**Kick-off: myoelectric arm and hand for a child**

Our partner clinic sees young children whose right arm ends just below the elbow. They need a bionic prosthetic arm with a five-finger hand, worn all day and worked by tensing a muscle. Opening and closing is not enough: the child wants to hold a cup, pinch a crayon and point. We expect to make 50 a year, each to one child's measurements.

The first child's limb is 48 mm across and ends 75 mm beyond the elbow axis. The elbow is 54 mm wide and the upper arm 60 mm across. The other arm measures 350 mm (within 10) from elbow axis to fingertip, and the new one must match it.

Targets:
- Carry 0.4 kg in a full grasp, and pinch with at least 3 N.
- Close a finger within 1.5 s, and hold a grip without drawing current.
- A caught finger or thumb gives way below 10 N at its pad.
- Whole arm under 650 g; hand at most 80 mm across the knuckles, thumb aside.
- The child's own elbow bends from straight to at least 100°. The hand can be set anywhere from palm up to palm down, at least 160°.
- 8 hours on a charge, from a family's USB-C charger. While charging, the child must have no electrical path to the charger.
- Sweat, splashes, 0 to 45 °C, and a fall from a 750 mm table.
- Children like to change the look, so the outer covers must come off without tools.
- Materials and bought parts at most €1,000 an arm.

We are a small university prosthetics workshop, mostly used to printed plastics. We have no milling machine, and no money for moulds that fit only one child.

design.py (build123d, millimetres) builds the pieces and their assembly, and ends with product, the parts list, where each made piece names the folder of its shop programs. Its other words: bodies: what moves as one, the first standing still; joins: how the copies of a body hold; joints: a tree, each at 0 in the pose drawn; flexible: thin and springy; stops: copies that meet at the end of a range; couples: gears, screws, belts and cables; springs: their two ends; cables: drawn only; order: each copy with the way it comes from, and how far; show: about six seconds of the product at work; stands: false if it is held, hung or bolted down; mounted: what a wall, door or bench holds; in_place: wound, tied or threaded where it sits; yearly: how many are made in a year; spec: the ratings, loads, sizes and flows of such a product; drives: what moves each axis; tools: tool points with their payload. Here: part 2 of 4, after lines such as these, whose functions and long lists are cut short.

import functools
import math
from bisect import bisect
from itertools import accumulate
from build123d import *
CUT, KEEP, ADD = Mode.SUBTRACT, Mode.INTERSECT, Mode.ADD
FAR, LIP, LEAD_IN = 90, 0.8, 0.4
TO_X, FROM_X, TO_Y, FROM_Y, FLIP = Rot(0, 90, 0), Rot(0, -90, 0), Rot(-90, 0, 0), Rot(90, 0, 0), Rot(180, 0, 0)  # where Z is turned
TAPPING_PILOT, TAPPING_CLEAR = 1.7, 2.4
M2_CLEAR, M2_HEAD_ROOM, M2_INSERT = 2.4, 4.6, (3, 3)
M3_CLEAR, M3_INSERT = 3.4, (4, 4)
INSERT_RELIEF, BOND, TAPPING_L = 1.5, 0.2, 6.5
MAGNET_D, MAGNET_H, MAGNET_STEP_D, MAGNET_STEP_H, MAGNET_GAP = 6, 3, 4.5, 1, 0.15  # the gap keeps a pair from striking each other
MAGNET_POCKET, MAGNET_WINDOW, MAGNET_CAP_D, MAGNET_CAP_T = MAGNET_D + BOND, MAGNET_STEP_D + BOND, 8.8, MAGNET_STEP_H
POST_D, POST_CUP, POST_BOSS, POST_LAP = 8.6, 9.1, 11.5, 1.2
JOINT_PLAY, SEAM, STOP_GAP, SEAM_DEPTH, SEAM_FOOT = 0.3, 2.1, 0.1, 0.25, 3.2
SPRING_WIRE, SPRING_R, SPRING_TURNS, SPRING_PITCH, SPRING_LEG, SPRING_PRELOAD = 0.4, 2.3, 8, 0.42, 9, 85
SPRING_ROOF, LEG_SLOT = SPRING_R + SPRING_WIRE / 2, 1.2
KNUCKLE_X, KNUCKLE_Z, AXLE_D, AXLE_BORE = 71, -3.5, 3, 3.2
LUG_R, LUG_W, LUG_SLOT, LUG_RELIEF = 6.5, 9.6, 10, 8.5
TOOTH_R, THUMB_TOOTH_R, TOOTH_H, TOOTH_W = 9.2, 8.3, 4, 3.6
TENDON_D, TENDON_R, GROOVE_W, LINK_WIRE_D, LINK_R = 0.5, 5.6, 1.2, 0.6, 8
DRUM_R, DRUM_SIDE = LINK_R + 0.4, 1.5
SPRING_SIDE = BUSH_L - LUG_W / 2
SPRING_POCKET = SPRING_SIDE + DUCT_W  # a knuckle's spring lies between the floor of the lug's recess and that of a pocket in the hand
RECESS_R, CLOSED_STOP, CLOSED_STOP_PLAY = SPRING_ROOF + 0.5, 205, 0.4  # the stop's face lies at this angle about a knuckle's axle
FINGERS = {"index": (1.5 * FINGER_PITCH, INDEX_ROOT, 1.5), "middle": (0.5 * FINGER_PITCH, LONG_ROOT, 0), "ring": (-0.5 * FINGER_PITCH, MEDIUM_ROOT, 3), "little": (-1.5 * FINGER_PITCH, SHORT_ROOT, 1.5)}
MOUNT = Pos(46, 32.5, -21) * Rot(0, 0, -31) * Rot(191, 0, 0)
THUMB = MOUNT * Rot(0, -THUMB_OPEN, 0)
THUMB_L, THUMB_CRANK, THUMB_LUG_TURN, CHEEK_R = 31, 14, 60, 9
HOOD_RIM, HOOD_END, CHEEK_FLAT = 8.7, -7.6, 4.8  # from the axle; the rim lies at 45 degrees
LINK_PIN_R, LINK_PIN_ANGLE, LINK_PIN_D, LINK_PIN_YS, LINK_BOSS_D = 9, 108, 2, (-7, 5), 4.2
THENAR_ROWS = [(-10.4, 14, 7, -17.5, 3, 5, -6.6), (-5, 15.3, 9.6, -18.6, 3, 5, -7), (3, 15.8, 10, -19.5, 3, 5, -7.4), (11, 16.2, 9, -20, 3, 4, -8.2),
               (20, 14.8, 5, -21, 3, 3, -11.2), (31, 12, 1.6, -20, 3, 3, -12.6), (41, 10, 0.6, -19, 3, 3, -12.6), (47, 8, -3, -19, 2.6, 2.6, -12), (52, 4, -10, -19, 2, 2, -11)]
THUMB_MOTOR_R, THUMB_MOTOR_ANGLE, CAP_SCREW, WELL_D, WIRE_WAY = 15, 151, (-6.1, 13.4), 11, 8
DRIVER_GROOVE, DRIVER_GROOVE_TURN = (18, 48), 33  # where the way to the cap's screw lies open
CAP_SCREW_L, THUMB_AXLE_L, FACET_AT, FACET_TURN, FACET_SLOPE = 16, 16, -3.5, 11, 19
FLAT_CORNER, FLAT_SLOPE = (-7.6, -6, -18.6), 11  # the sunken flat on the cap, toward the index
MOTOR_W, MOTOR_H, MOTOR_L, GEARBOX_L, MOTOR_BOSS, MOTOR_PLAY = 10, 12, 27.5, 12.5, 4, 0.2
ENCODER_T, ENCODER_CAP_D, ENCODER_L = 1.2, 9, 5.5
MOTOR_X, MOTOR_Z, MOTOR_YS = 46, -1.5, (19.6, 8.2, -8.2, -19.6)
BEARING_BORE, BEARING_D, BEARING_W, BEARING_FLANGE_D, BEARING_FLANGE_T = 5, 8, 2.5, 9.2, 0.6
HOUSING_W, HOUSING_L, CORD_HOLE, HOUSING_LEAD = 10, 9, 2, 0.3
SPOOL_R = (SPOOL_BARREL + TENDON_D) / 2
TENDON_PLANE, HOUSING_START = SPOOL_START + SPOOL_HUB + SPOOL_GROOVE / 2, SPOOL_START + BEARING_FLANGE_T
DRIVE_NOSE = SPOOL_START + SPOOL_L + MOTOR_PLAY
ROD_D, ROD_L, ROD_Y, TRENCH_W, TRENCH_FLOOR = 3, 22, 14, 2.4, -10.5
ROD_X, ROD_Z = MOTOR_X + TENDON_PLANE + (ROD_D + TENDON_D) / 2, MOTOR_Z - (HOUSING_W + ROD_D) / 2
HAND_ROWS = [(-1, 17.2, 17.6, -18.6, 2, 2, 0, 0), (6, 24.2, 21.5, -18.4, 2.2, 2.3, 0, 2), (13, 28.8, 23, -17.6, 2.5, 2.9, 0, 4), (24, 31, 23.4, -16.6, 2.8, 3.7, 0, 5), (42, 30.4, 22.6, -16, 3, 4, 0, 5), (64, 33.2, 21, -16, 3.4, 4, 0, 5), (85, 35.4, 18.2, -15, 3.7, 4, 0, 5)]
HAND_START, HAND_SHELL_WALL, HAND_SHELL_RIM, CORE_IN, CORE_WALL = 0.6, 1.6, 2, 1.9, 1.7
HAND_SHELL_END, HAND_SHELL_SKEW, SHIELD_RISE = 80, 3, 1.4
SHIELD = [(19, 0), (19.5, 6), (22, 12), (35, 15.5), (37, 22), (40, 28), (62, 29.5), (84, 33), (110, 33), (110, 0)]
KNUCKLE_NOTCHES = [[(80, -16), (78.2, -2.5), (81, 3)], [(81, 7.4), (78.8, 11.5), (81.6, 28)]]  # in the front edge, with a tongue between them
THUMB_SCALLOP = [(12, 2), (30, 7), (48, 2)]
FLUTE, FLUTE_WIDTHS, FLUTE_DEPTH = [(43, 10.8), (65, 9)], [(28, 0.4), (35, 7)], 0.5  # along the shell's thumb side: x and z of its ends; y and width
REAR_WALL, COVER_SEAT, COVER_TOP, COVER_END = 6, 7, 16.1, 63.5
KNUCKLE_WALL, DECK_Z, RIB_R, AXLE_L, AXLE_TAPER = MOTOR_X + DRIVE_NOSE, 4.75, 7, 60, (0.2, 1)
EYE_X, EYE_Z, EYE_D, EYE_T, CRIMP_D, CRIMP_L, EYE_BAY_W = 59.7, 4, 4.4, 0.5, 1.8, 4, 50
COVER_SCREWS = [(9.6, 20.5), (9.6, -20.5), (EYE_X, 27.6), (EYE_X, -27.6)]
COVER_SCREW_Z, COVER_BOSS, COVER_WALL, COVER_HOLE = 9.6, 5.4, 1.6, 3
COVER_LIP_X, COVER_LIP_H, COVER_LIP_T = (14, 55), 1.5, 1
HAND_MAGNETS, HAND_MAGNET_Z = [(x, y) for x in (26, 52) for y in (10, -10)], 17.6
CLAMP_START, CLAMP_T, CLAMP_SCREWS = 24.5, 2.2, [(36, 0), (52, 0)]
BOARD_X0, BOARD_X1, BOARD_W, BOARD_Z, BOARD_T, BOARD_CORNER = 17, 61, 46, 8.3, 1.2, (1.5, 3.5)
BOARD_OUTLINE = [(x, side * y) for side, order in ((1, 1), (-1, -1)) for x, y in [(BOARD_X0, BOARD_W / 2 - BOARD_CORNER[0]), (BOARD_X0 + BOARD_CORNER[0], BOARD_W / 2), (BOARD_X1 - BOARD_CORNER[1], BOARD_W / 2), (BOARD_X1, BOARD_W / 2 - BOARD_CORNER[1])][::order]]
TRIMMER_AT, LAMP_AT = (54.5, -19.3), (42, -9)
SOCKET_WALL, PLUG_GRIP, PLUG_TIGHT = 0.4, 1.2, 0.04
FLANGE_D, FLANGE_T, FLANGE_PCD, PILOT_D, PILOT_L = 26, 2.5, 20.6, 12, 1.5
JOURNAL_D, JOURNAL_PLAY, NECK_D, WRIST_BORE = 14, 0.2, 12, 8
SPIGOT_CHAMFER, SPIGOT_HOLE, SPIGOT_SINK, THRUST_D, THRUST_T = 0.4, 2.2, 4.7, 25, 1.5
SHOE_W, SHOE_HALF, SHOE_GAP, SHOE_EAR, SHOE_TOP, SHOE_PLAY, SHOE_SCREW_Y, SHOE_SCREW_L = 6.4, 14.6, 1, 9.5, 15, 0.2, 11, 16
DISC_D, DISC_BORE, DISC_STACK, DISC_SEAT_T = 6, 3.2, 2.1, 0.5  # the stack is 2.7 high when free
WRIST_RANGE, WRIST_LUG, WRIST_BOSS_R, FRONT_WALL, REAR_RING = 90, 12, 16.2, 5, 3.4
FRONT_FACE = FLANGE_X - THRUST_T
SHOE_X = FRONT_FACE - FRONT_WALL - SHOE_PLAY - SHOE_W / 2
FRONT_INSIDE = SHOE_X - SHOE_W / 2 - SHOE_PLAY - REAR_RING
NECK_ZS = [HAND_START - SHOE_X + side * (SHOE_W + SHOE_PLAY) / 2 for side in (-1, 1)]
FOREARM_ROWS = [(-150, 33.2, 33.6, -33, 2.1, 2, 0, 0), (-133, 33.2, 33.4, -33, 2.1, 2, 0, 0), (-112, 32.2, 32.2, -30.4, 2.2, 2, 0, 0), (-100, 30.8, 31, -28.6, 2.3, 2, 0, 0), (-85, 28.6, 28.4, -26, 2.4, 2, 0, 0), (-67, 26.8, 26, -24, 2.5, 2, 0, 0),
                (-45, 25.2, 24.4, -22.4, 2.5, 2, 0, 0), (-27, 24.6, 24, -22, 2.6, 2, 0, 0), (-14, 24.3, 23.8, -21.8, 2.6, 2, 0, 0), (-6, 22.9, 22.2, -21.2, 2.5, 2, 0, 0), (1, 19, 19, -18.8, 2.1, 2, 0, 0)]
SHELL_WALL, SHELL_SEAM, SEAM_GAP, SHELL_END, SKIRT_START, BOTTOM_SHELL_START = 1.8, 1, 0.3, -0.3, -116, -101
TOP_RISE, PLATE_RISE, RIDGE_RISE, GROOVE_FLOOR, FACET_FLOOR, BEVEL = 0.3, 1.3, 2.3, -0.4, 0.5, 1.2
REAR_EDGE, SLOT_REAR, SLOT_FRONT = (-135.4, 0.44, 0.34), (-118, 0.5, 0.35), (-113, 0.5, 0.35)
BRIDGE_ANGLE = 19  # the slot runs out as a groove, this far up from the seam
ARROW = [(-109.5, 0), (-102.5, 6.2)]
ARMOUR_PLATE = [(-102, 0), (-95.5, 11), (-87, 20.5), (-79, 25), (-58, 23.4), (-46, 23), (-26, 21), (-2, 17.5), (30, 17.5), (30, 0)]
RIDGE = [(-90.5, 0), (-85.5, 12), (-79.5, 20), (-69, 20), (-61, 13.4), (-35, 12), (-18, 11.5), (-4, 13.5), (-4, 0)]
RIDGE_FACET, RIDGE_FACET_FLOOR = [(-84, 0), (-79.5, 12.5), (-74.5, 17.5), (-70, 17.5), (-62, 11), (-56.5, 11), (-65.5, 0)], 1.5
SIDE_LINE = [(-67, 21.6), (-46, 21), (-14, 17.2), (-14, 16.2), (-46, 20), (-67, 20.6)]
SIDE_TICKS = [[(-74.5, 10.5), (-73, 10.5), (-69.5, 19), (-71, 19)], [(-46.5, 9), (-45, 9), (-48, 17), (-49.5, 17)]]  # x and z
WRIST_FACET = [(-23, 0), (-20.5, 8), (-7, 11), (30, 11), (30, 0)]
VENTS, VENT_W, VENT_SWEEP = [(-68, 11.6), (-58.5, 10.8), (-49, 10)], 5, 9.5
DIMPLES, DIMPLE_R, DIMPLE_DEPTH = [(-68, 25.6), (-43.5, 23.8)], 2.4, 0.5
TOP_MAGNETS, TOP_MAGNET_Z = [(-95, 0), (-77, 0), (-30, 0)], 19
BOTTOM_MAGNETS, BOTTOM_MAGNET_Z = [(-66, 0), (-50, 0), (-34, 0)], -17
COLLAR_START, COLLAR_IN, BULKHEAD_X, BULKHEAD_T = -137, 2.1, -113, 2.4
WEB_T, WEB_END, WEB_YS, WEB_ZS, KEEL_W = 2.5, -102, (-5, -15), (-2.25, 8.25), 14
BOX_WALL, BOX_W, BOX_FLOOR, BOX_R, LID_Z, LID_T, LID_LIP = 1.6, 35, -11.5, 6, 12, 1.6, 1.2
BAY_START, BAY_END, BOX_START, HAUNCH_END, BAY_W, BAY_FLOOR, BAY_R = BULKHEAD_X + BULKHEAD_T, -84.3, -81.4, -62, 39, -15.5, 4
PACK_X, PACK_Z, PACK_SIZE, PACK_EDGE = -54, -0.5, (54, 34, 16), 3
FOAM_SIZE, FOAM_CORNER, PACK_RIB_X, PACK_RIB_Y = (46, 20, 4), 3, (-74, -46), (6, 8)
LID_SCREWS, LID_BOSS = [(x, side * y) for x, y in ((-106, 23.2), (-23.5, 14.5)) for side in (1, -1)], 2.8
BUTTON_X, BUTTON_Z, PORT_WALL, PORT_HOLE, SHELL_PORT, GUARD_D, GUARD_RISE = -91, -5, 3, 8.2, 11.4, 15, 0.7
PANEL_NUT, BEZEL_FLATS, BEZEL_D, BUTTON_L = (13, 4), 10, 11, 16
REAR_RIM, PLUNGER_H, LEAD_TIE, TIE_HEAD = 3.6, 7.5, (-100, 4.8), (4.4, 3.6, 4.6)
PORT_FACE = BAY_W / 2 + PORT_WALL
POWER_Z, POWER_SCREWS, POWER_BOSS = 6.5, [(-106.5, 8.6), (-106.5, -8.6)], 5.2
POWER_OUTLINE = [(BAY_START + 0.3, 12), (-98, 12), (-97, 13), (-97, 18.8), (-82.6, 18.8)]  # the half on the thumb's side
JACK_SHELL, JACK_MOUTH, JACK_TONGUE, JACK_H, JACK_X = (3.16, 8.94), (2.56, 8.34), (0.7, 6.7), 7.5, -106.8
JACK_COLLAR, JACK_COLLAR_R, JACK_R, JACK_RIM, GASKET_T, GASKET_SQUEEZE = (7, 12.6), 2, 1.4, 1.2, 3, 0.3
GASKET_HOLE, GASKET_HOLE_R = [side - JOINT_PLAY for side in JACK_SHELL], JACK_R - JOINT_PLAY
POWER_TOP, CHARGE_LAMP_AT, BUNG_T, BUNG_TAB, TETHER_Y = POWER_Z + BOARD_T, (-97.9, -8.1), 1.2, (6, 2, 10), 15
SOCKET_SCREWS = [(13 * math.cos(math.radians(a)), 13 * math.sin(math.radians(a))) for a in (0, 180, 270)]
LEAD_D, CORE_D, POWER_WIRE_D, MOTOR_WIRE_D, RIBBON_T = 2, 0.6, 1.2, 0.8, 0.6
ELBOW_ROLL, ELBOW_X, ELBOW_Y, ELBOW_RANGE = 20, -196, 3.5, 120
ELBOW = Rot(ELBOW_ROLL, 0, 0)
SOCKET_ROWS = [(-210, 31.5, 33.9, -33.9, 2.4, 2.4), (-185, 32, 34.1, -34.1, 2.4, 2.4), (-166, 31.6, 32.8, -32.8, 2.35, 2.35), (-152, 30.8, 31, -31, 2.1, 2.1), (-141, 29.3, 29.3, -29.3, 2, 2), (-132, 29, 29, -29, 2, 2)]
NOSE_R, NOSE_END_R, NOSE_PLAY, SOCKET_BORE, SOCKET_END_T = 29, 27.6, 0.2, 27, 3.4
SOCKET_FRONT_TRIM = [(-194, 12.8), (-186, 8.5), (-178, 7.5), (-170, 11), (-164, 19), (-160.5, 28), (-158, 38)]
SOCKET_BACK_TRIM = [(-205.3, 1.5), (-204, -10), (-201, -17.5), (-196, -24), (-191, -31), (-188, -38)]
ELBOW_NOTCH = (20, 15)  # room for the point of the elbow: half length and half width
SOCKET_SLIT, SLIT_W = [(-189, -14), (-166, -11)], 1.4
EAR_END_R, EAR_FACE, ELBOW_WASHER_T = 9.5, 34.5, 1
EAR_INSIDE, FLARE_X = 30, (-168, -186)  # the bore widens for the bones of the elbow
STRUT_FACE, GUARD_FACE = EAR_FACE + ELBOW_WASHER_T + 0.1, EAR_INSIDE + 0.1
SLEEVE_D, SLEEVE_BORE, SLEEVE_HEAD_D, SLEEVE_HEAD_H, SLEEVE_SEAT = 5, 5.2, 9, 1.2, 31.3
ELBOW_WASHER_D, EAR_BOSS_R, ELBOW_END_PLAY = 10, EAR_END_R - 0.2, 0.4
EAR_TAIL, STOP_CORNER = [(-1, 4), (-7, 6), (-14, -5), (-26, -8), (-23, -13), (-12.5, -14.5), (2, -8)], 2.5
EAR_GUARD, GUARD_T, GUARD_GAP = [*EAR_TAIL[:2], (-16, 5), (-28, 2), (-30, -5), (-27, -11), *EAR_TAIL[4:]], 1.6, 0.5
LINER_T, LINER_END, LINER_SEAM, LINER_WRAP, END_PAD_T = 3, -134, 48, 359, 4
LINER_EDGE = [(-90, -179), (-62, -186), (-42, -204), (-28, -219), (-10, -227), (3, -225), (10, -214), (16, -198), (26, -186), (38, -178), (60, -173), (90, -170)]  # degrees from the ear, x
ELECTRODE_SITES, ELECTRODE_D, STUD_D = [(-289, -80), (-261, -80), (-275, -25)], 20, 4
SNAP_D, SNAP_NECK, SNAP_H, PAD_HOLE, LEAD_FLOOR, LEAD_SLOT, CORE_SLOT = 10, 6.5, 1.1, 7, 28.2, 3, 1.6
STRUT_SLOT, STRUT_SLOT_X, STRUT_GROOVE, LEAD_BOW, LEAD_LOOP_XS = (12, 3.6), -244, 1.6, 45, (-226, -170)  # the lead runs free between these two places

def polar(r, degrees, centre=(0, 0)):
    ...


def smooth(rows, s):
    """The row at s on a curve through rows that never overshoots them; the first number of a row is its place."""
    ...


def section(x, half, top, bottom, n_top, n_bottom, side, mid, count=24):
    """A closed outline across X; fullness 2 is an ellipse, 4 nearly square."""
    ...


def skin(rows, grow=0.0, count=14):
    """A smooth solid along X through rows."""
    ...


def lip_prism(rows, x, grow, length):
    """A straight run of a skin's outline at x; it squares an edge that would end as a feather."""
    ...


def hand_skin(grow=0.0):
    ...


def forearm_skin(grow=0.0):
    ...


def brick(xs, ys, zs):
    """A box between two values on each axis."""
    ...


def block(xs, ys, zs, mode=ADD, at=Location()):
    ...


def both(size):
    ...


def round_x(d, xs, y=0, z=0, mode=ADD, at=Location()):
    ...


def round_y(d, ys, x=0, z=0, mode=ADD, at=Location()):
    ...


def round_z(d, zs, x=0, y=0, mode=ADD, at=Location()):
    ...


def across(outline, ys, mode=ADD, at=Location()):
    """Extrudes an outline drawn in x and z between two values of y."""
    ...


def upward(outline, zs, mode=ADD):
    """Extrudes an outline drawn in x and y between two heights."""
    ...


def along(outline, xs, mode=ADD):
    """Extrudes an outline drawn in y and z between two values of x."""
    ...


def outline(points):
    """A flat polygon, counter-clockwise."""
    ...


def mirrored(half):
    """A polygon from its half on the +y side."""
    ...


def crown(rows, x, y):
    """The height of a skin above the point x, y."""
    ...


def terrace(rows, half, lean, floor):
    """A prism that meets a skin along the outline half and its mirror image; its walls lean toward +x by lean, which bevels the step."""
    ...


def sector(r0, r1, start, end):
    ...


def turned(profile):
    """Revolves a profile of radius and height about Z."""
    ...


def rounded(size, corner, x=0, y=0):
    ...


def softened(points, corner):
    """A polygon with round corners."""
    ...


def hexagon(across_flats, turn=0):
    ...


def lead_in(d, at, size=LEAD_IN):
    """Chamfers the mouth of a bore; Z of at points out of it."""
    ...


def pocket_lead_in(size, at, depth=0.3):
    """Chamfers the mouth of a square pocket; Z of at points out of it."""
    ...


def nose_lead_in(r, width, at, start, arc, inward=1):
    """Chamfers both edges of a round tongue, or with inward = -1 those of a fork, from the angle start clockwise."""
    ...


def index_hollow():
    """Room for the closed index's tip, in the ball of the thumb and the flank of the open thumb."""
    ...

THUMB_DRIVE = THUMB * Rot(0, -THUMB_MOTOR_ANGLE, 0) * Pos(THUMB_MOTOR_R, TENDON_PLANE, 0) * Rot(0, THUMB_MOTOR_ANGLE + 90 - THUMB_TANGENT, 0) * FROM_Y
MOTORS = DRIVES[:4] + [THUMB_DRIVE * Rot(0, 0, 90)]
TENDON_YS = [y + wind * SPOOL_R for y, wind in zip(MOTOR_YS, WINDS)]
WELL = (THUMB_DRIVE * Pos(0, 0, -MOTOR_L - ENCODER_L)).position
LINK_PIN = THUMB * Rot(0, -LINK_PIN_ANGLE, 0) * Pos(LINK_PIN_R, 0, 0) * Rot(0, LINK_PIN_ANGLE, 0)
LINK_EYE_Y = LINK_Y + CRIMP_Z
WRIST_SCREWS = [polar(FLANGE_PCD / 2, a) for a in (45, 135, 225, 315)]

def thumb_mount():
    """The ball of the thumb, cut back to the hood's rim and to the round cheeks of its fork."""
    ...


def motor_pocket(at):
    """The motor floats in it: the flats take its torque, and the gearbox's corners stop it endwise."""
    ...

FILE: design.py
def closed_stop(at):
    """A block in the corner of a lug's slot, under the spring's leg. It ends the closing stroke, so that the link wire does not bear the stalled drive."""
    top = SPRING_ROOF - LEG_SLOT
    with BuildSketch() as stop:
        add(outline([(0, 0), (0, top), (-LUG_RELIEF, top), polar(LUG_RELIEF, CLOSED_STOP)]))
        Circle(RECESS_R + JOINT_PLAY, mode=CUT)
    across(stop.sketch, (SPRING_SIDE + CLOSED_STOP_PLAY, LUG_SLOT / 2 + LIP), at=at)


def make_hand_core():
    pocket_w, cradle = MOTOR_W + 2 * MOTOR_PLAY, MOTOR_X - MOTOR_L + 4
    with BuildPart() as core:
        add(hand_skin(-CORE_IN))
        with BuildSketch() as side:
            add(outline([(HAND_START, -30), (HAND_START, 30), (REAR_WALL, 30), (REAR_WALL, COVER_SEAT), (COVER_END, COVER_SEAT), (COVER_END + 2, KNUCKLE_Z + RIB_R), (KNUCKLE_X, KNUCKLE_Z + RIB_R), (KNUCKLE_X + 1.5, KNUCKLE_Z - RIB_R + 0.2), (KNUCKLE_X - 60, -30)]))
            with Locations((KNUCKLE_X, KNUCKLE_Z)):
                Circle(RIB_R)
        across(side.sketch, both(FAR), KEEP)
        add(brick((REAR_WALL - 1.5 * LIP, REAR_WALL + 0.1), both(FAR), (COVER_SEAT, FAR)) - lip_prism(HAND_ROWS, REAR_WALL - LIP, -CORE_IN, 4), mode=CUT)
        add(thumb_mount() & (THUMB * brick(both(FAR), (-LUG_SLOT / 2, FAR), both(FAR))))
        # room for the wires and the board, then a pocket for each drive, and under it the tendon's trench and the rod's groove
        add(hand_skin(-CORE_IN - CORE_WALL) & (brick((REAR_WALL, cradle), both(FAR), both(FAR)) + brick((REAR_WALL, KNUCKLE_WALL), both(FAR), (DECK_Z, FAR))), mode=CUT)
        block((KNUCKLE_WALL, COVER_END + 3), both(EYE_BAY_W), (EYE_Z, COVER_SEAT), CUT)
        for at, y, leaves, (finger, *_) in zip(MOTORS, MOTOR_YS, TENDON_YS, FINGERS.values()):
            motor_pocket(at)
            block((cradle - 1, KNUCKLE_WALL), both(pocket_w), (MOTOR_Z, COVER_SEAT), CUT, Pos(0, y, 0))
            block((MOTOR_X, KNUCKLE_WALL), both(pocket_w), (MOTOR_Z - HOUSING_W / 2, 0), CUT, Pos(0, y, 0))
            pocket_lead_in((KNUCKLE_WALL - cradle, pocket_w), Pos((KNUCKLE_WALL + cradle) / 2, y, DECK_Z))
            run = [(ROD_X - ROD_D, leaves), (ROD_X, leaves), (KNUCKLE_X, finger)]
            upward(outline([(x, mid + side * TRENCH_W / 2) for side in (1, -1) for x, mid in run[::side]]), (TRENCH_FLOOR, ROD_Z), CUT)
            block((ROD_X - ROD_D, ROD_X), both(TRENCH_W), (ROD_Z, 0), CUT, Pos(0, leaves, 0))
        for y in (ROD_Y, -ROD_Y):
            block(both(ROD_D + BOND), both(ROD_L + 2 * BOND), (-ROD_D / 2, COVER_SEAT - ROD_Z), CUT, Pos(ROD_X, y, ROD_Z))
        for x, y in CLAMP_SCREWS:
            round_z(TAPPING_PILOT, (DECK_Z, -1.5), x, y, CUT)
        for x, y in COVER_SCREWS[:2]:
            add(hand_skin(-CORE_IN - 1) & brick((REAR_WALL - 1, x + COVER_BOSS / 2), (y - math.copysign(COVER_BOSS / 2, y), 2 * y), (0, COVER_SEAT)))
        for x, y in COVER_SCREWS:
            round_z(M2_INSERT[0], (COVER_SEAT, COVER_SEAT - M2_INSERT[1] - INSERT_RELIEF), x, y, CUT)
        # knuckles: a slot for each lug, with the ledge for its tooth and drum, the spring's seat and the closed stop
        round_y(AXLE_BORE, both(FAR), KNUCKLE_X, KNUCKLE_Z, CUT)
        coil_way = outline([(0, 0), (0, SPRING_POCKET), (RIB_R - 1, SPRING_POCKET), (RIB_R + 1, SPRING_POCKET + 2 * LEAD_IN), (RIB_R + 1, 0)])  # leads the spring into its pocket
        for y, *_ in FINGERS.values():
            at = Pos(KNUCKLE_X, y, KNUCKLE_Z)
            block((-LUG_R - JOINT_PLAY, 20), both(LUG_SLOT), both(40), CUT, at)
            across(sector(0, DRUM_R + JOINT_PLAY, 90, 180), (-LUG_SLOT / 2, DRUM_SIDE + JOINT_PLAY), CUT, at)
            across(sector(0, TOOTH_R + JOINT_PLAY, 90, 180), (-LUG_SLOT / 2, TOOTH_W - LUG_W / 2 + JOINT_PLAY), CUT, at)
            block((-SPRING_LEG - 0.5, 0), (DRUM_SIDE, SPRING_POCKET), (SPRING_ROOF - LEG_SLOT, SPRING_ROOF), CUT, at)
            round_y(2 * RECESS_R, (0, SPRING_POCKET), mode=CUT, at=at)
            extrude(at * coil_way, amount=RECESS_R, both=True, mode=CUT)
            closed_stop(at)
            nose_lead_in(RIB_R, LUG_SLOT, at, 80, 150, inward=-1)
            lead_in(AXLE_BORE, at * Pos(0, SPRING_POCKET, 0) * FROM_Y)
            round_z(TAPPING_PILOT, (EYE_Z, EYE_Z - TAPPING_L - 0.5), EYE_X, y, CUT)
        for side in (TO_Y, FROM_Y):
            end = Pos(KNUCKLE_X, 0, KNUCKLE_Z) * side * Pos(0, 0, AXLE_L / 2)
            round_z(M2_HEAD_ROOM, (0, 10), mode=CUT, at=end)
            lead_in(AXLE_BORE, end, 0.2)
        # thumb: the lug's slot and stops, the seat of the link's eye, the index's hollow, the drive's pocket, the tendon's way and the well for the wires
        with BuildSketch() as slot:
            Circle(LUG_R + JOINT_PLAY)
            add(sector(0, 12, -80, 90))
            with Locations((0, 7)):
                Rectangle(0.8, 14)
        across(slot.sketch, both(LUG_SLOT), CUT, THUMB)
        across(sector(0, THUMB_TOOTH_R + JOINT_PLAY, 140, 180 + THUMB_LUG_TURN), (-LUG_SLOT / 2, TOOTH_W - LUG_W / 2 + JOINT_PLAY), CUT, THUMB)
        block((-SPRING_LEG - 0.5, 0), (-LUG_SLOT / 2, SPRING_POCKET), (SPRING_ROOF - LEG_SLOT, SPRING_ROOF), CUT, THUMB * Rot(0, -THUMB_LUG_TURN, 0))
        round_y(2 * RECESS_R, (0, SPRING_POCKET), mode=CUT, at=THUMB)
        closed_stop(THUMB * Rot(0, -THUMB_LUG_TURN, 0))
        round_y(AXLE_D + BOND, (0, THUMB_AXLE_L / 2), mode=CUT, at=THUMB)
        lead_in(AXLE_D + BOND, THUMB * Pos(0, SPRING_POCKET, 0) * FROM_Y)
        block(both(EYE_D + 1.4), (-LUG_SLOT / 2, LINK_EYE_Y + 0.15), (-EYE_D, EYE_D / 2 + JOINT_PLAY), CUT, LINK_PIN)
        round_y(LINK_PIN_D + BOND, (0, LINK_PIN_YS[1]), mode=CUT, at=LINK_PIN)
        lead_in(LINK_PIN_D + BOND, LINK_PIN * Pos(0, LINK_EYE_Y + 0.15, 0) * FROM_Y, 0.3)
        add(index_hollow(), mode=CUT)
        block((CHEEK_FLAT, CHEEK_R + 1), (0, 24), both(2 * CHEEK_R), CUT, THUMB)
        mouth, size = TENDON_PLANE + LUG_SLOT / 2, (pocket_w, MOTOR_H + 2.5 * MOTOR_PLAY)
        motor_pocket(MOTORS[4])
        block(both(size[0]), both(size[1]), (0, mouth), CUT, THUMB_DRIVE)
        pocket_lead_in(size, THUMB_DRIVE * Pos(0, 0, mouth))
        block((0, -THUMB_MOTOR_R + 4), both(GROOVE_W), (TENDON_PLANE - 1, mouth), CUT, THUMB_DRIVE * Pos(0, SPOOL_R, 0))
        block((0, MOTOR_H - 3), both(WIRE_WAY + 1), (-GEARBOX_L - MOTOR_PLAY, -MOTOR_L - ENCODER_L), CUT, MOTORS[4])
        block((0, MOTOR_H), both(WIRE_WAY + 1), (ENCODER_L - MOTOR_L, -MOTOR_L - ENCODER_L), CUT, MOTORS[4])
        round_z(WELL_D, (WELL.Z, -9), WELL.X, WELL.Y, CUT)
        block(both(WIRE_WAY), both(pocket_w), (TRENCH_FLOOR - 1, MOTOR_Z), CUT, Pos(cradle + 1, MOTOR_YS[0], 0))
        seat = CAP_SCREW_L - LUG_SLOT / 2 - M2_INSERT[1]
        round_y(M2_CLEAR, (-LUG_SLOT / 2, seat), *CAP_SCREW, CUT, THUMB)
        round_y(M2_HEAD_ROOM, (seat, FAR), *CAP_SCREW, CUT, THUMB)
        block((0, M2_HEAD_ROOM), DRIVER_GROOVE, both(M2_HEAD_ROOM - 0.2), CUT, THUMB * Pos(CAP_SCREW[0], 0, CAP_SCREW[1]) * Rot(0, -DRIVER_GROOVE_TURN, 0))
        # wrist: pilot, wire hole, inserts and the lug that limits the turn
        along(sector(FLANGE_D / 2 + 0.4, WRIST_BOSS_R - 0.6, 270 - WRIST_LUG, 270 + WRIST_LUG), (FRONT_FACE + 0.3, HAND_START + 1))
        round_x(PILOT_D + 0.2, (0, REAR_WALL + 1), mode=CUT)
        lead_in(PILOT_D + 0.2, Pos(HAND_START, 0, 0) * FROM_X)
        for y, z in WRIST_SCREWS:
            round_x(M2_INSERT[0], (0, REAR_WALL + 0.5), y, z, CUT)
    return core.part


def make_thumb_mount_cap():
    face = -LUG_SLOT / 2
    with BuildPart() as cap:
        add(thumb_mount())
        block(both(FAR), (face, -FAR), both(FAR), KEEP, THUMB)
        block((-5, FAR), (0, -FAR), both(FAR), CUT, MOUNT * Pos(FACET_AT, THENAR_ROWS[0][0], -6) * Rot(0, FACET_TURN, 0) * Rot(0, 0, FACET_SLOPE))
        block((0, FAR), (0, -FAR), both(FAR), CUT, MOUNT * Pos(*FLAT_CORNER) * Rot(0, FACET_TURN, 0) * Rot(FLAT_SLOPE, 0, 0))
        for d, depth in ((HOUSING_W, HOUSING_START + HOUSING_L + MOTOR_PLAY), (BEARING_FLANGE_D, DRIVE_NOSE)):  # the seat of the spool's housing
            block(both(d + 2 * MOTOR_PLAY), both(d + 2 * MOTOR_PLAY), (0, depth), CUT, THUMB_DRIVE)
        round_y(AXLE_BORE, (face, -THUMB_AXLE_L / 2 - 0.1), mode=CUT, at=THUMB)
        lead_in(AXLE_BORE, THUMB * Pos(0, face, 0) * TO_Y)
        round_y(LINK_BOSS_D, (face, LINK_EYE_Y - EYE_T - 0.15), at=LINK_PIN)  # keeps the link's eye on its pin
        round_y(LINK_PIN_D + JOINT_PLAY, (0, LINK_PIN_YS[0] - JOINT_PLAY), mode=CUT, at=LINK_PIN)
        round_y(M2_INSERT[0], (face, face - M2_INSERT[1] - 0.5), *CAP_SCREW, CUT, THUMB)
    return cap.part


def make_motor_clamp():
    x0, x1, top = CLAMP_START, KNUCKLE_WALL - 1, DECK_Z + CLAMP_T
    half = MOTOR_YS[0] + MOTOR_W / 2 - 1.4
    with BuildPart() as clamp:
        with BuildSketch(Plane.XY.offset(DECK_Z)):
            with Locations(((x0 + x1) / 2, 0)):
                RectangleRounded(x1 - x0, 2 * half, 2)
            with Locations(*((x, y) for x in (x0 + 5, x0 + 12, x0 + 19) for y in (11.5, -11.5))):
                RectangleRounded(4.5, 14, 2, mode=CUT)
        extrude(amount=CLAMP_T)
        for y in MOTOR_YS:  # a pad over each spool's housing
            block(both(HOUSING_L - 3), both(HOUSING_W - 4), (MOTOR_Z + HOUSING_W / 2 + 0.05, DECK_Z), at=Pos(MOTOR_X + TENDON_PLANE, y, 0))
        for x, y in CLAMP_SCREWS:
            round_z(5, (top, BOARD_Z), x, y)
            round_z(TAPPING_CLEAR, (0, BOARD_Z), x, y, CUT)
        for side in (1, -1):
            block((x0 + 2, x1 - 2), (side * (half - 1.6), side * half), (top, BOARD_Z))
    return clamp.part


def bare_board(edge, screws):
    with BuildPart() as board:
        with BuildSketch():
            add(edge)
            with Locations(*screws):
                Circle(TAPPING_CLEAR / 2, mode=CUT)
        extrude(amount=BOARD_T)
    return board.part


def make_control_board():
    return bare_board(outline(BOARD_OUTLINE), CLAMP_SCREWS)


def plug(size, tight=PLUG_TIGHT):
    """A crimp housing, keyed by a chamfer along one edge; it enters toward +x."""
    mouth, back, width, height = size
    y, top = (width + tight) / 2 - SOCKET_WALL, height - SOCKET_WALL
    with BuildPart() as housing:
        along(outline([(-y, SOCKET_WALL), (y, SOCKET_WALL), (y, top - 0.3), (y - 0.3, top), (-y, top)]), (mouth, back - 1))
        block((mouth - PLUG_GRIP, mouth), both(width), (0.2, height))
    return housing.part


def top_plug(size, tight=PLUG_TIGHT):
    """A Pico-EZmate housing, keyed by a cut corner; it is pressed down into its open header, and its wires leave toward -x."""
    mouth, back, width, height = size
    y, nose = (width + tight) / 2 - SOCKET_WALL, back - SOCKET_WALL
    with BuildPart() as housing:
        upward(outline([(mouth, -y), (nose, -y), (nose, y - 0.6), (nose - 0.6, y), (mouth, y)]), (SOCKET_WALL, height + 0.1))
    return housing.part


def plug_socket(size, mate=plug):
    mouth, back, width, height = size
    with BuildPart() as header:
        block((mouth, back), both(width), (0, height))
        add(mate(size, tight=0), mode=CUT)
    return header.part


def magnet_posts(places, foot, face):
    """Each magnet goes in from the foot of its post, inside the screwed case, and its shoulder bears on the post's lip."""
    for x, y in places:
        round_z(POST_D, (foot, face), x, y)
        round_z(MAGNET_POCKET, (foot, face - math.copysign(MAGNET_GAP + MAGNET_STEP_H, face)), x, y, CUT)
        round_z(MAGNET_WINDOW, (foot, face), x, y, CUT)
        lead_in(MAGNET_POCKET, Pos(x, y, foot) * (FLIP if face > 0 else Location()), 0.3)


def make_core_cover():
    lip = -CORE_IN - CORE_WALL - JOINT_PLAY
    with BuildPart() as cover:
        add(hand_skin(-CORE_IN))
        block((REAR_WALL + 0.2, COVER_END), both(FAR), (COVER_SEAT, COVER_TOP), KEEP)
        room = hand_skin(-CORE_IN - COVER_WALL) & brick((0, COVER_END - COVER_WALL), both(FAR), (0, COVER_TOP - COVER_WALL))
        room -= [brick((x - M2_HEAD_ROOM / 2 - 1.2, x + M2_HEAD_ROOM / 2 + 1.2), (y - math.copysign(M2_HEAD_ROOM / 2 + 1, y), 2 * y), both(FAR)) for x, y in COVER_SCREWS]
        add(room - brick(COVER_LIP_X, both(FAR), (-1, COVER_SEAT + COVER_LIP_T)), mode=CUT)
        add(lip_prism(HAND_ROWS, REAR_WALL + 0.2 + LIP, -CORE_IN - COVER_WALL, 3) & brick(both(FAR), both(2 * COVER_SCREWS[0][1] - M2_HEAD_ROOM - 2), (0, COVER_TOP - COVER_WALL)), mode=CUT)
        # a lip along each side locates the cover and turns splashes, as does the skirt over the wire eyes
        add(hand_skin(lip) & brick(COVER_LIP_X, both(FAR), (COVER_SEAT - COVER_LIP_H, COVER_SEAT)))
        add(hand_skin(lip - COVER_LIP_T) & brick(COVER_LIP_X, both(FAR), (0, COVER_SEAT + 2 * COVER_LIP_T)), mode=CUT)
        block((COVER_END - 1.3, COVER_END), both(EYE_BAY_W - 2 * JOINT_PLAY), (EYE_Z + 0.2, COVER_SEAT))
        for y, *_ in FINGERS.values():
            block((EYE_X, FAR), both(EYE_D), (EYE_Z, EYE_Z + CRIMP_D + 0.4), CUT, Pos(0, y, 0))
        for x, y in COVER_SCREWS:
            round_z(M2_CLEAR, (0, FAR), x, y, CUT)
            round_z(M2_HEAD_ROOM, (COVER_SCREW_Z, FAR), x, y, CUT)
            block((x - M2_HEAD_ROOM / 2, x + M2_HEAD_ROOM / 2), (y, 2 * y), (COVER_SCREW_Z, FAR), CUT)
        magnet_posts(HAND_MAGNETS, HAND_MAGNET_Z - MAGNET_GAP - MAGNET_H - LEAD_IN, HAND_MAGNET_Z)
        for x, y in (TRIMMER_AT, LAMP_AT):
            round_z(COVER_HOLE, (0, FAR), x, y, CUT)
    return cover.part


def make_cover_plug():
    """A lamp shines through each of two; the third is pulled out to reach the trimmer."""
    r = COVER_HOLE / 2
    with BuildPart() as bung:
        turned([(0, 0.8), (r + 0.8, 0.8), (r + 1.3, 0), (r, 0), (r, -COVER_WALL), (r + 0.4, -COVER_WALL - 0.2), (r - 0.4, -COVER_WALL - 1.2), (0, -COVER_WALL - 1.2)])
    return bung.part

def magnet_cups(places, z, way, inside):
    """Bosses in a shell that slip over the core's posts; each has a magnet, whose shoulder is caught under a cap. way is 1 for a shell above."""
    add(inside & Compound([Solid.make_cylinder(POST_BOSS / 2, FAR / 2, Plane((x, y, z - way * POST_LAP), z_dir=(0, 0, way))) for x, y in places]))
    for x, y in places:
        cup, pocket, floor = POST_CUP / 2, MAGNET_POCKET / 2, MAGNET_H + BOND / 2
        profile = [(0, -POST_LAP), (cup + 0.3, -POST_LAP), (cup, 0.3 - POST_LAP), (cup, MAGNET_CAP_T), (pocket, MAGNET_CAP_T), (pocket, floor), (0, floor)]
        revolve(Pos(x, y, z) * (Plane.XZ * outline([(r, way * h) for r, h in profile])), Axis((x, y, 0), (0, 0, 1)), mode=CUT)


def make_magnet_cap():
    return ring(MAGNET_CAP_D, MAGNET_WINDOW, MAGNET_CAP_T)


def flute():
    """A lens that widens toward the thumb."""
    with BuildPart() as lens:
        for y, width in FLUTE_WIDTHS:
            with BuildSketch(Plane.XZ.offset(-y)):
                with BuildLine():
                    for ends in (FLUTE, FLUTE[::-1]):
                        SagittaArc(*ends, width / 2)
                make_face()
        loft(ruled=True)
    return lens.part


def make_hand_shell():
    with BuildPart() as shell:
        add(hand_skin())
        add(hand_skin(SHIELD_RISE) & terrace(HAND_ROWS, SHIELD, BEVEL, HAND_SHELL_RIM + 6))
        add(hand_skin(-HAND_SHELL_WALL), mode=CUT)
        block((HAND_START, FAR), both(FAR), (HAND_SHELL_RIM, FAR), KEEP)
        add(lip_prism(HAND_ROWS, HAND_START + LIP, -HAND_SHELL_WALL, 3), mode=CUT)
        block((0, FAR), both(FAR), both(FAR), CUT, Pos(HAND_SHELL_END, 0, 0) * Rot(0, 0, -HAND_SHELL_SKEW))
        across(outline([(HAND_SHELL_END - 8, 1), (HAND_SHELL_END + 5, 1), (HAND_SHELL_END + 5, 12), (HAND_SHELL_END - 3, 4)]), both(FAR), CUT)
        for notch in KNUCKLE_NOTCHES:
            upward(outline([*notch, (FAR, notch[1][1])]), (0, FAR), CUT)
        with BuildSketch() as scallop:
            with BuildLine():
                ThreePointArc(*THUMB_SCALLOP)
                Polyline(THUMB_SCALLOP[0], (THUMB_SCALLOP[1][0], -5), THUMB_SCALLOP[2])
            make_face()
        across(scallop.sketch, (0, FAR / 2), CUT)
        add(flute() - hand_skin(-FLUTE_DEPTH), mode=CUT)
        magnet_cups(HAND_MAGNETS, HAND_MAGNET_Z, 1, hand_skin(-HAND_SHELL_WALL / 2))
    return shell.part


# ---------------------------------------------------------------- wrist

def make_wrist_spigot():
    """Turned about Z; the flange's face against the hand is z = 0. The shoe sits in the journal's neck."""
    end, bore, journal, c = HAND_START - FRONT_INSIDE, WRIST_BORE / 2, JOURNAL_D / 2, SPIGOT_CHAMFER
    with BuildPart() as spigot:
        turned([(bore, c - PILOT_L), (bore + c, -PILOT_L), (PILOT_D / 2 - c, -PILOT_L), (PILOT_D / 2, c - PILOT_L), (PILOT_D / 2, 0), (FLANGE_D / 2, 0), (FLANGE_D / 2, FLANGE_T), (journal, FLANGE_T),
                (journal, NECK_ZS[0]), *((NECK_D / 2, z) for z in NECK_ZS), (journal, NECK_ZS[1]), (journal, end - c), (journal - c, end), (bore + c, end), (bore, end - c)])
        with Locations(*((y, z, FLANGE_T) for y, z in WRIST_SCREWS)):
            CounterSinkHole(SPIGOT_HOLE / 2, SPIGOT_SINK / 2, FLANGE_T, 90)
    return spigot.part


def ring(outer, inner, height):
    with BuildPart() as part:
        with BuildSketch():
            Circle(outer / 2)
            Circle(inner / 2, mode=CUT)
        extrude(amount=height)
    return part.part


def make_wrist_shoe():
    """Two sprung screws press it on the spigot's neck: it brakes the wrist and keeps the hand on."""
    arch = SHOE_SCREW_Y - DISC_D / 2 - 0.5
    half = [(SHOE_HALF, SHOE_GAP), (SHOE_HALF, SHOE_EAR), (arch, SHOE_EAR), (arch - 3, SHOE_TOP)]
    with BuildPart() as shoe:
        along(outline([*half, *((-y, z) for y, z in half[::-1])]), both(SHOE_W))
        round_x(NECK_D, both(SHOE_W), mode=CUT)
        chamfer(shoe.edges().filter_by(Axis.Y).group_by(Axis.Z)[0], LEAD_IN)
        for side in (1, -1):
            round_z(M3_CLEAR, (0, SHOE_TOP), 0, side * SHOE_SCREW_Y, CUT)
    return shoe.part


def make_thrust_washer():
    return ring(THRUST_D, JOURNAL_D + JOINT_PLAY, THRUST_T)


# ---------------------------------------------------------------- forearm

def trough(width, floor, radius, top):
    with BuildSketch() as s:
        with Locations((0, floor)):
            Rectangle(width, top - floor, align=(Align.CENTER, Align.MIN))
        fillet(s.vertices().group_by(Axis.Y)[0], radius)
    return s.sketch


def socket_nose(grow, start):
    return Solid.make_cone(NOSE_R + grow + (NOSE_R - NOSE_END_R) * (COLLAR_START + 3 - start) / (BULKHEAD_X - COLLAR_START - 3), NOSE_END_R + grow, BULKHEAD_X - start, Plane((start, 0, 0), z_dir=(1, 0, 0)))


def make_battery_core():
    bay = trough(BAY_W + 2 * BOX_WALL, BAY_FLOOR - BOX_WALL, BAY_R + BOX_WALL, LID_Z)
    box = trough(BOX_W + 2 * BOX_WALL, BOX_FLOOR - BOX_WALL, BOX_R + BOX_WALL, LID_Z)
    nut_room = 2 * (BAY_END - BUTTON_X)
    with BuildPart() as core:
        add(forearm_skin(-COLLAR_IN))
        block((COLLAR_START, BAY_START), both(FAR), both(FAR), KEEP)
        add((forearm_skin() - forearm_skin(-COLLAR_IN - 0.5)) & brick((SKIRT_START, BOTTOM_SHELL_START - SEAM_GAP), both(FAR), (-FAR, SHELL_SEAM - SEAM_GAP)))
        # webs carry the hand's load from the bay into the collar, and a keel bridges the lead's slot
        webs = [brick((BAY_START - 1, WEB_END), (y - WEB_T / 2, y + WEB_T / 2), (-FAR, 0)) for y in WEB_YS] + [brick((BAY_START - 1, WEB_END), both(FAR), (z - WEB_T / 2, z + WEB_T / 2)) for z in WEB_ZS]
        for web in (*webs, ELBOW * brick((BAY_START - 1, WEB_END), both(KEEL_W), (-FAR, 0))):
            add(forearm_skin(-COLLAR_IN - 0.2) & web)
        add(socket_nose(NOSE_PLAY, COLLAR_START - 1), mode=CUT)
        # the bay's walls and floor run on into the pack's box through a haunch
        along(bay, (BAY_START, BOX_START))
        loft([Plane.YZ.offset(BOX_START) * bay, Plane.YZ.offset(HAUNCH_END) * box], ruled=True)
        along(box, (HAUNCH_END, FRONT_INSIDE + REAR_RING))
        round_x(2 * WRIST_BOSS_R, (FRONT_INSIDE, FRONT_FACE))
        along(sector(FLANGE_D / 2 + 0.4, WRIST_BOSS_R, WRIST_LUG + WRIST_RANGE - 90, 270 - WRIST_LUG - WRIST_RANGE), (FRONT_FACE, HAND_START - 0.4))
        round_y(GUARD_D, (0, PORT_FACE), BUTTON_X, BUTTON_Z)
        along(trough(BAY_W, BAY_FLOOR, BAY_R, FAR / 3), (BAY_START, BAY_END), CUT)
        along(trough(BOX_W, BOX_FLOOR, BOX_R, FAR / 3), (BOX_START, FRONT_INSIDE), CUT)
        block((BAY_END, BOX_START), both(BAY_W), (POWER_Z, LID_Z), CUT)
        magnet_posts(BOTTOM_MAGNETS, BOX_FLOOR, BOTTOM_MAGNET_Z)
        # wrist: two rings carry the journal, and the shoe drops in between them
        round_x(JOURNAL_D + JOURNAL_PLAY, (FRONT_INSIDE, 0), mode=CUT)
        block(both(SHOE_W + 2 * SHOE_PLAY), both(FAR), (0, FAR), CUT, Pos(SHOE_X, 0, 0))
        lead_in(JOURNAL_D + JOURNAL_PLAY, Pos(FRONT_FACE, 0, 0) * TO_X)
        for side in (1, -1):
            round_z(M3_INSERT[0], (0, -M3_INSERT[1] - INSERT_RELIEF), SHOE_X, side * SHOE_SCREW_Y, CUT)
        # the button's nut drops in between a rib and the bay's end wall, which hold it while the button is screwed in
        block((BAY_END - nut_room - WEB_T, BAY_END), (BAY_W / 2 - PANEL_NUT[1], BAY_W / 2), (BAY_FLOOR, BUTTON_Z + 3))
        across(Pos(BUTTON_X, BUTTON_Z) * hexagon(nut_room, 30), (0, BAY_W / 2), CUT)
        round_y(PORT_HOLE, (0, FAR), BUTTON_X, BUTTON_Z, CUT)
        lead_in(PORT_HOLE, Pos(BUTTON_X, PORT_FACE, BUTTON_Z) * TO_Y, 0.3)
        # bosses for the lid, of which the front pair also stops the pack, for the power board and for the socket
        for x, y in LID_SCREWS:
            xs, foot = ((BAY_START, x + LID_BOSS), WEB_ZS[1] - 3) if x < BAY_END else ((x - 3, FRONT_INSIDE), -4)
            block(xs, (y - LID_BOSS - 0.2, y + LID_BOSS + 0.2), (foot, LID_Z))
            round_z(M2_INSERT[0], (LID_Z, LID_Z - M2_INSERT[1] - INSERT_RELIEF - 1), x, y, CUT)
        for y, z in SOCKET_SCREWS:
            round_x(8, (BAY_START, BAY_START + 4.5), y, z)
            round_x(M3_INSERT[0], (BULKHEAD_X, BULKHEAD_X + M3_INSERT[1] + INSERT_RELIEF), y, z, CUT)
        for x, y in POWER_SCREWS:
            block((BAY_START, x + POWER_BOSS / 2), (y - math.copysign(POWER_BOSS / 2, y), y + math.copysign(2.2, y)), (POWER_Z - TAPPING_L - 1, POWER_Z))
            round_z(TAPPING_PILOT, (POWER_Z, POWER_Z - TAPPING_L), x, y, CUT)
        # the electrode lead lies in a slot on the inner side, and its plug passes through the bay's floor
        block((COLLAR_START - 1, BOTTOM_SHELL_START), both(LEAD_SLOT), (-NOSE_END_R + 1.5, -FAR), CUT, ELBOW)
        block((BAY_START + 2, BAY_START + 14), both(3.6), (-8, -FAR), CUT, ELBOW)
    return core.part


def make_battery_lid():
    rear, front, (ear_x, ear_y) = BAY_START + 0.2, FRONT_INSIDE - 0.2, LID_SCREWS[0]
    box, bay, ear = BOX_W / 2 + BOX_WALL, BAY_W / 2 + BOX_WALL, ear_y + LID_BOSS
    with BuildPart() as lid:
        upward(mirrored([(rear, 0), (rear, ear), (ear_x + LID_BOSS, ear), (ear_x + 2 * LID_BOSS, bay), (BOX_START, bay), (HAUNCH_END, box), (front, box), (front, 0)]), (LID_Z, LID_Z + LID_T))
        for side in (1, -1):  # a rib on the pack, and the lips that locate the lid and turn splashes
            block(PACK_RIB_X, [side * y for y in PACK_RIB_Y], (PACK_Z + PACK_SIZE[2] / 2, LID_Z))
            for xs, wall in (((rear, BOX_START - JOINT_PLAY), BAY_W / 2), ((BOX_START + JOINT_PLAY, PACK_X + PACK_SIZE[0] / 2), BOX_W / 2)):
                lip = [(0, 0), (0, LEAD_IN - LID_LIP), (-LEAD_IN, -LID_LIP), (-LID_LIP, -LID_LIP), (-LID_LIP, 0)]
                along(outline([(side * (wall - 0.2 + y), LID_Z + z) for y, z in lip]), xs)
        magnet_posts(TOP_MAGNETS, LID_Z, TOP_MAGNET_Z)
        # a collar round the charge jack sheds water above, and squeezes the jack's gasket onto the board below
        upward(rounded(JACK_COLLAR, JACK_COLLAR_R, JACK_X), (POWER_TOP + GASKET_T * (1 - GASKET_SQUEEZE), LID_Z + LID_T + JACK_RIM))
        upward(rounded([side + 2 * LEAD_IN for side in JACK_SHELL], JACK_R, JACK_X), (0, FAR), CUT)
        for x, y in (CHARGE_LAMP_AT, (JACK_X, TETHER_Y)):
            round_z(COVER_HOLE, (0, FAR), x, y, CUT)
        for x, y in LID_SCREWS:
            round_z(M2_CLEAR, (0, FAR), x, y, CUT)
    return lid.part


def make_power_board():
    return bare_board(mirrored(POWER_OUTLINE), POWER_SCREWS)


def make_battery_pack():
    with BuildPart() as pack:
        Box(*PACK_SIZE)
        fillet(pack.edges().filter_by(Axis.X), PACK_EDGE)
    return pack.part


def make_battery_pad():
    with BuildPart() as pad:
        with BuildSketch():
            RectangleRounded(*FOAM_SIZE[:2], FOAM_CORNER)
        extrude(amount=FOAM_SIZE[2])
    return pad.part


def make_power_button():
    """The panel's face is z = 0; M8 x 1 neck, spanner flats on the bezel, and two leads potted into the tail."""
    with BuildPart() as button:
        turned([(0, PLUNGER_H), (2.7, PLUNGER_H), (3.1, PLUNGER_H - 0.4), (3.1, 2), (BEZEL_D / 2 - 0.7, 2), (BEZEL_D / 2, 1.5), (BEZEL_D / 2, 0), (4, 0), (4, -9), (3.3, -9), (3.3, -BUTTON_L), (0, -BUTTON_L)])
        upward(hexagon(BEZEL_FLATS), both(FAR), KEEP)
    return button.part


def make_charge_jack():
    """USB Type-C receptacle, standing on the board with its mouth up."""
    with BuildPart() as jack:
        upward(rounded(JACK_SHELL, JACK_R), (0, JACK_H))
        upward(rounded(JACK_MOUTH, 1.1), (JACK_H - 6.2, JACK_H), CUT)
        block(*(both(side) for side in JACK_TONGUE), (0, JACK_H - 1.5))
    return jack.part


def make_jack_gasket():
    with BuildPart() as gasket:
        upward(rounded(JACK_COLLAR, JACK_COLLAR_R), (0, GASKET_T))
        upward(rounded(GASKET_HOLE, GASKET_HOLE_R), (0, GASKET_T), CUT)
    return gasket.part


def make_jack_bung():
    """Shuts the jack, whose mouth is z = 0. Finger and thumb pull it by its tab, and it stays on its tether, whose barb sits in the lid."""
    r, lid = COVER_HOLE / 2, LID_Z - POWER_TOP - JACK_H
    with BuildPart() as bung:
        upward(rounded([side + PLUG_TIGHT for side in JACK_MOUTH], 1.1), (-4, 0))
        block(*(both(side + BOND) for side in JACK_TONGUE), (-4, -1.2), CUT)
        upward(rounded([side - 1 for side in JACK_COLLAR], JACK_COLLAR_R), (0, BUNG_T))
        block(both(BUNG_TAB[0]), both(BUNG_TAB[1]), (0, BUNG_T + BUNG_TAB[2]))
        block(both(COVER_HOLE - 0.6), (0, TETHER_Y), (0, BUNG_T - 0.4))
        peg = [(0, BUNG_T), (r + 0.8, BUNG_T), (r + 0.8, lid + LID_T), (r, lid + LID_T), (r, lid), (r + 0.6, lid - 0.2), (r - 0.4, lid - 1.4), (0, lid - 1.4)]
        revolve(Pos(0, TETHER_Y) * (Plane.XZ * outline(peg)), Axis((0, TETHER_Y, 0), (0, 0, 1)))
    return bung.part


def make_lead_tie():
    """Drawn tight round the electrode lead; its head can't pass the slot in the bay's floor, and takes any pull."""
    with BuildPart() as tie:
        round_z(LEAD_D + 2.2, both(2.5))
        block(both(TIE_HEAD[0]), (-LEAD_D / 2 - 0.3, -LEAD_D / 2 - 0.3 - TIE_HEAD[1]), both(TIE_HEAD[2]))
        round_z(LEAD_D, both(TIE_HEAD[2]), mode=CUT)
    return tie.part


def ahead_of(x, sweep, rake):
    """All that lies on the wrist's side of a chevron."""
    plan = mirrored([(x, 0), (x + sweep * FAR / 2, FAR / 2), (FAR, FAR / 2), (FAR, 0)])
    return Solid.extrude(plan, Vector(-rake, 0, 1) * FAR / 2)


def make_forearm_top_shell():
    floor = SHELL_SEAM + 5
    step = lambda half, lean: terrace(FOREARM_ROWS, half, lean, floor)
    with BuildPart() as shell:
        add(forearm_skin(TOP_RISE))
        add(forearm_skin(PLATE_RISE) & step(ARMOUR_PLATE, BEVEL))
        add(forearm_skin(RIDGE_RISE) & step(RIDGE, BEVEL / 2))
        add(step(WRIST_FACET, -BEVEL) - forearm_skin(FACET_FLOOR), mode=CUT)
        add(step(RIDGE_FACET, -BEVEL / 2) - forearm_skin(RIDGE_FACET_FLOOR), mode=CUT)
        slot = ahead_of(*SLOT_REAR) - ahead_of(*SLOT_FRONT)
        add(slot - forearm_skin(GROOVE_FLOOR), mode=CUT)
        add(slot & along(sector(0, FAR / 2, BRIDGE_ANGLE, 180 - BRIDGE_ANGLE), (-2 * FAR, 0), Mode.PRIVATE), mode=CUT)
        with BuildSketch() as vents:
            add([mirrored([(x, 0), (x + VENT_SWEEP, half), (x + VENT_SWEEP + VENT_W, half), (x + VENT_W, 0)]) for x, half in VENTS])
            add(mirrored(ARROW))
            fillet(vents.vertices(), 0.6)
        upward(vents.sketch, (floor, FAR), CUT)
        for x, y in DIMPLES:
            z = crown(FOREARM_ROWS, x, y)
            out = Vector(0, crown(FOREARM_ROWS, x, y - 0.05) - crown(FOREARM_ROWS, x, y + 0.05), 0.1).normalized() * (DIMPLE_R - DIMPLE_DEPTH)
            with Locations(*((x, side * (y + out.Y), z + out.Z) for side in (1, -1))):
                Sphere(DIMPLE_R, rotation=(0, 90, 0), mode=CUT)
        lines = [upward(outline([(x, side * y) for x, y in SIDE_LINE]), (floor, FAR), Mode.PRIVATE) for side in (1, -1)]
        for marks in (lines, [across(outline(tick), both(FAR), Mode.PRIVATE) for tick in SIDE_TICKS]):
            add(Compound(marks) - forearm_skin(0.1), mode=CUT)
        add(forearm_skin(-SHELL_WALL), mode=CUT)
        add(ahead_of(*REAR_EDGE), mode=KEEP)
        block((-2 * FAR, SHELL_END), both(FAR), (SHELL_SEAM + SEAM_GAP / 2, FAR), KEEP)
        add(lip_prism(FOREARM_ROWS, SHELL_END - LIP, -SHELL_WALL, 4), mode=CUT)
        magnet_cups(TOP_MAGNETS, TOP_MAGNET_Z, 1, forearm_skin(-SHELL_WALL / 2))
    return shell.part


def make_forearm_bottom_shell():
    guard = smooth(FOREARM_ROWS, BUTTON_X)[1] + GUARD_RISE
    with BuildPart() as shell:
        add(forearm_skin())
        with Locations(Pos(BUTTON_X, guard - 3, BUTTON_Z) * Rot(-90, 0, 0)):
            Cone(GUARD_D / 2 + 2.5, SHELL_PORT / 2 + 0.8, 6)
        add(forearm_skin(-REAR_RIM), mode=CUT)  # the rim behind the notch is thicker
        add(forearm_skin(-SHELL_WALL) & brick((BUTTON_X - SHELL_PORT / 2 + 1, FAR), both(FAR), both(FAR)), mode=CUT)
        block((BOTTOM_SHELL_START, SHELL_END), both(FAR), (-FAR, SHELL_SEAM - SEAM_GAP / 2), KEEP)
        add(lip_prism(FOREARM_ROWS, SHELL_END - LIP, -SHELL_WALL, 4), mode=CUT)
        # the button's notch is open to the seam, so that the shell comes off past it
        with BuildSketch() as port:
            with Locations((BUTTON_X, BUTTON_Z + SHELL_PORT / 2)):
                SlotCenterToCenter(SHELL_PORT, SHELL_PORT, rotation=90)
        across(port.sketch, (0, FAR), CUT)
        magnet_cups(BOTTOM_MAGNETS, BOTTOM_MAGNET_Z, -1, forearm_skin(-SHELL_WALL / 2))
    return shell.part


# ---------------------------------------------------------------- socket and cuff

PIVOT = Pos(ELBOW_X, ELBOW_Y, 0)
SOCKET_FLOOR = BULKHEAD_X - SOCKET_END_T
END_PAD_R = SOCKET_BORE - 3
ELECTRODES = [Rot(a, 0, 0) * Pos(x, 0, 0) * FLIP for x, a in ELECTRODE_SITES]  # Z points out through the wall


def side_view(front, back, far):
    """A strut or ear seen along the elbow's axis: its round end, and two edges that run on to x = far."""
    with BuildSketch() as s:
        with BuildLine():
            Spline(*front)
            Spline(*back)
            Line(front[0], back[0])
            Polyline(front[-1], (far, front[-1][1]), (far, back[-1][1]), back[-1])
        make_face()
        with Locations((ELBOW_X, ELBOW_Y)):
            Circle(EAR_END_R)
    return s.sketch


def make_socket():
    step = COLLAR_START + 3
    with BuildPart() as socket:
        add(skin(SOCKET_ROWS, count=10))
        upward(side_view(SOCKET_FRONT_TRIM, SOCKET_BACK_TRIM, step), both(FAR), KEEP)
        with BuildSketch(mode=Mode.PRIVATE) as notch:
            with Locations((ELBOW_X, 0)):
                Ellipse(*ELBOW_NOTCH)
        across(notch.sketch, (0, -FAR), CUT)
        add(socket_nose(-0.05, step))
        round_z(2 * EAR_BOSS_R, both(2 * EAR_FACE), at=PIVOT)
        revolve(outline([(ELBOW_X - 20, 0), (ELBOW_X - 20, SOCKET_BORE), (LINER_END, SOCKET_BORE), (SOCKET_FLOOR - 2, END_PAD_R + 1.8), (SOCKET_FLOOR, END_PAD_R + 0.2), (SOCKET_FLOOR, 0)]), Axis.X, mode=CUT)
        flare = ((FLARE_X[0], SOCKET_BORE - 0.5), (FLARE_X[1], EAR_INSIDE), (ELBOW_X - 20, EAR_INSIDE))
        add(Solid.make_loft([section(x, SOCKET_BORE - 0.5, half, -half, 2.1, 2.1, 0, 0) for x, half in flare], ruled=True), mode=CUT)
        across(mirrored([(FLARE_X[0], END_PAD_R - 2), *((x, half - JOINT_PLAY) for x, half in flare[1:])]), (0, FAR), CUT)  # the ears stand straight, and don't close in over the bone
        for side in (1, -1):
            upward(PIVOT * softened(EAR_GUARD, STOP_CORNER), (side * GUARD_FACE, side * (GUARD_FACE + GUARD_T)))
            upward(PIVOT * softened(EAR_TAIL, STOP_CORNER / 2), (side * GUARD_FACE, side * (STRUT_FACE - JOINT_PLAY)))
            round_z(2 * EAR_END_R + 1, (side * EAR_FACE, side * FAR), mode=CUT, at=PIVOT)
        round_z(SLEEVE_BORE, both(FAR), mode=CUT, at=PIVOT)
        round_z(SLEEVE_HEAD_D + 0.4, both(2 * SLEEVE_SEAT), mode=CUT, at=PIVOT)
        block((LEAD_LOOP_XS[1], BULKHEAD_X), both(LEAD_SLOT), (-LEAD_FLOOR, -FAR), CUT)  # the electrode lead is bedded here with silicone
        with BuildSketch() as slit:
            SlotCenterPoint([(a + b) / 2 for a, b in zip(*SOCKET_SLIT)], SOCKET_SLIT[0], SLIT_W)
        upward(slit.sketch, (0, FAR), CUT)
        with Locations(*(Rot(-ELBOW_ROLL, 0, 0) * Pos(SOCKET_FLOOR, y, z) * Rot(0, -90, 0) for y, z in SOCKET_SCREWS)):
            CounterSinkHole(M3_CLEAR / 2, 3.45, SOCKET_END_T + 1, 90)
    return socket.part


def liner_edge(degrees):
    """How far the liner reaches, by the angle from the outer ear toward the crook; both sides are alike."""
    from_ear = math.degrees(math.asin(math.sin(math.radians(degrees))))
    return smooth([(-180 - LINER_EDGE[1][0], LINER_EDGE[1][1]), *LINER_EDGE, (180 - LINER_EDGE[-2][0], LINER_EDGE[-2][1])], from_ear)[1]
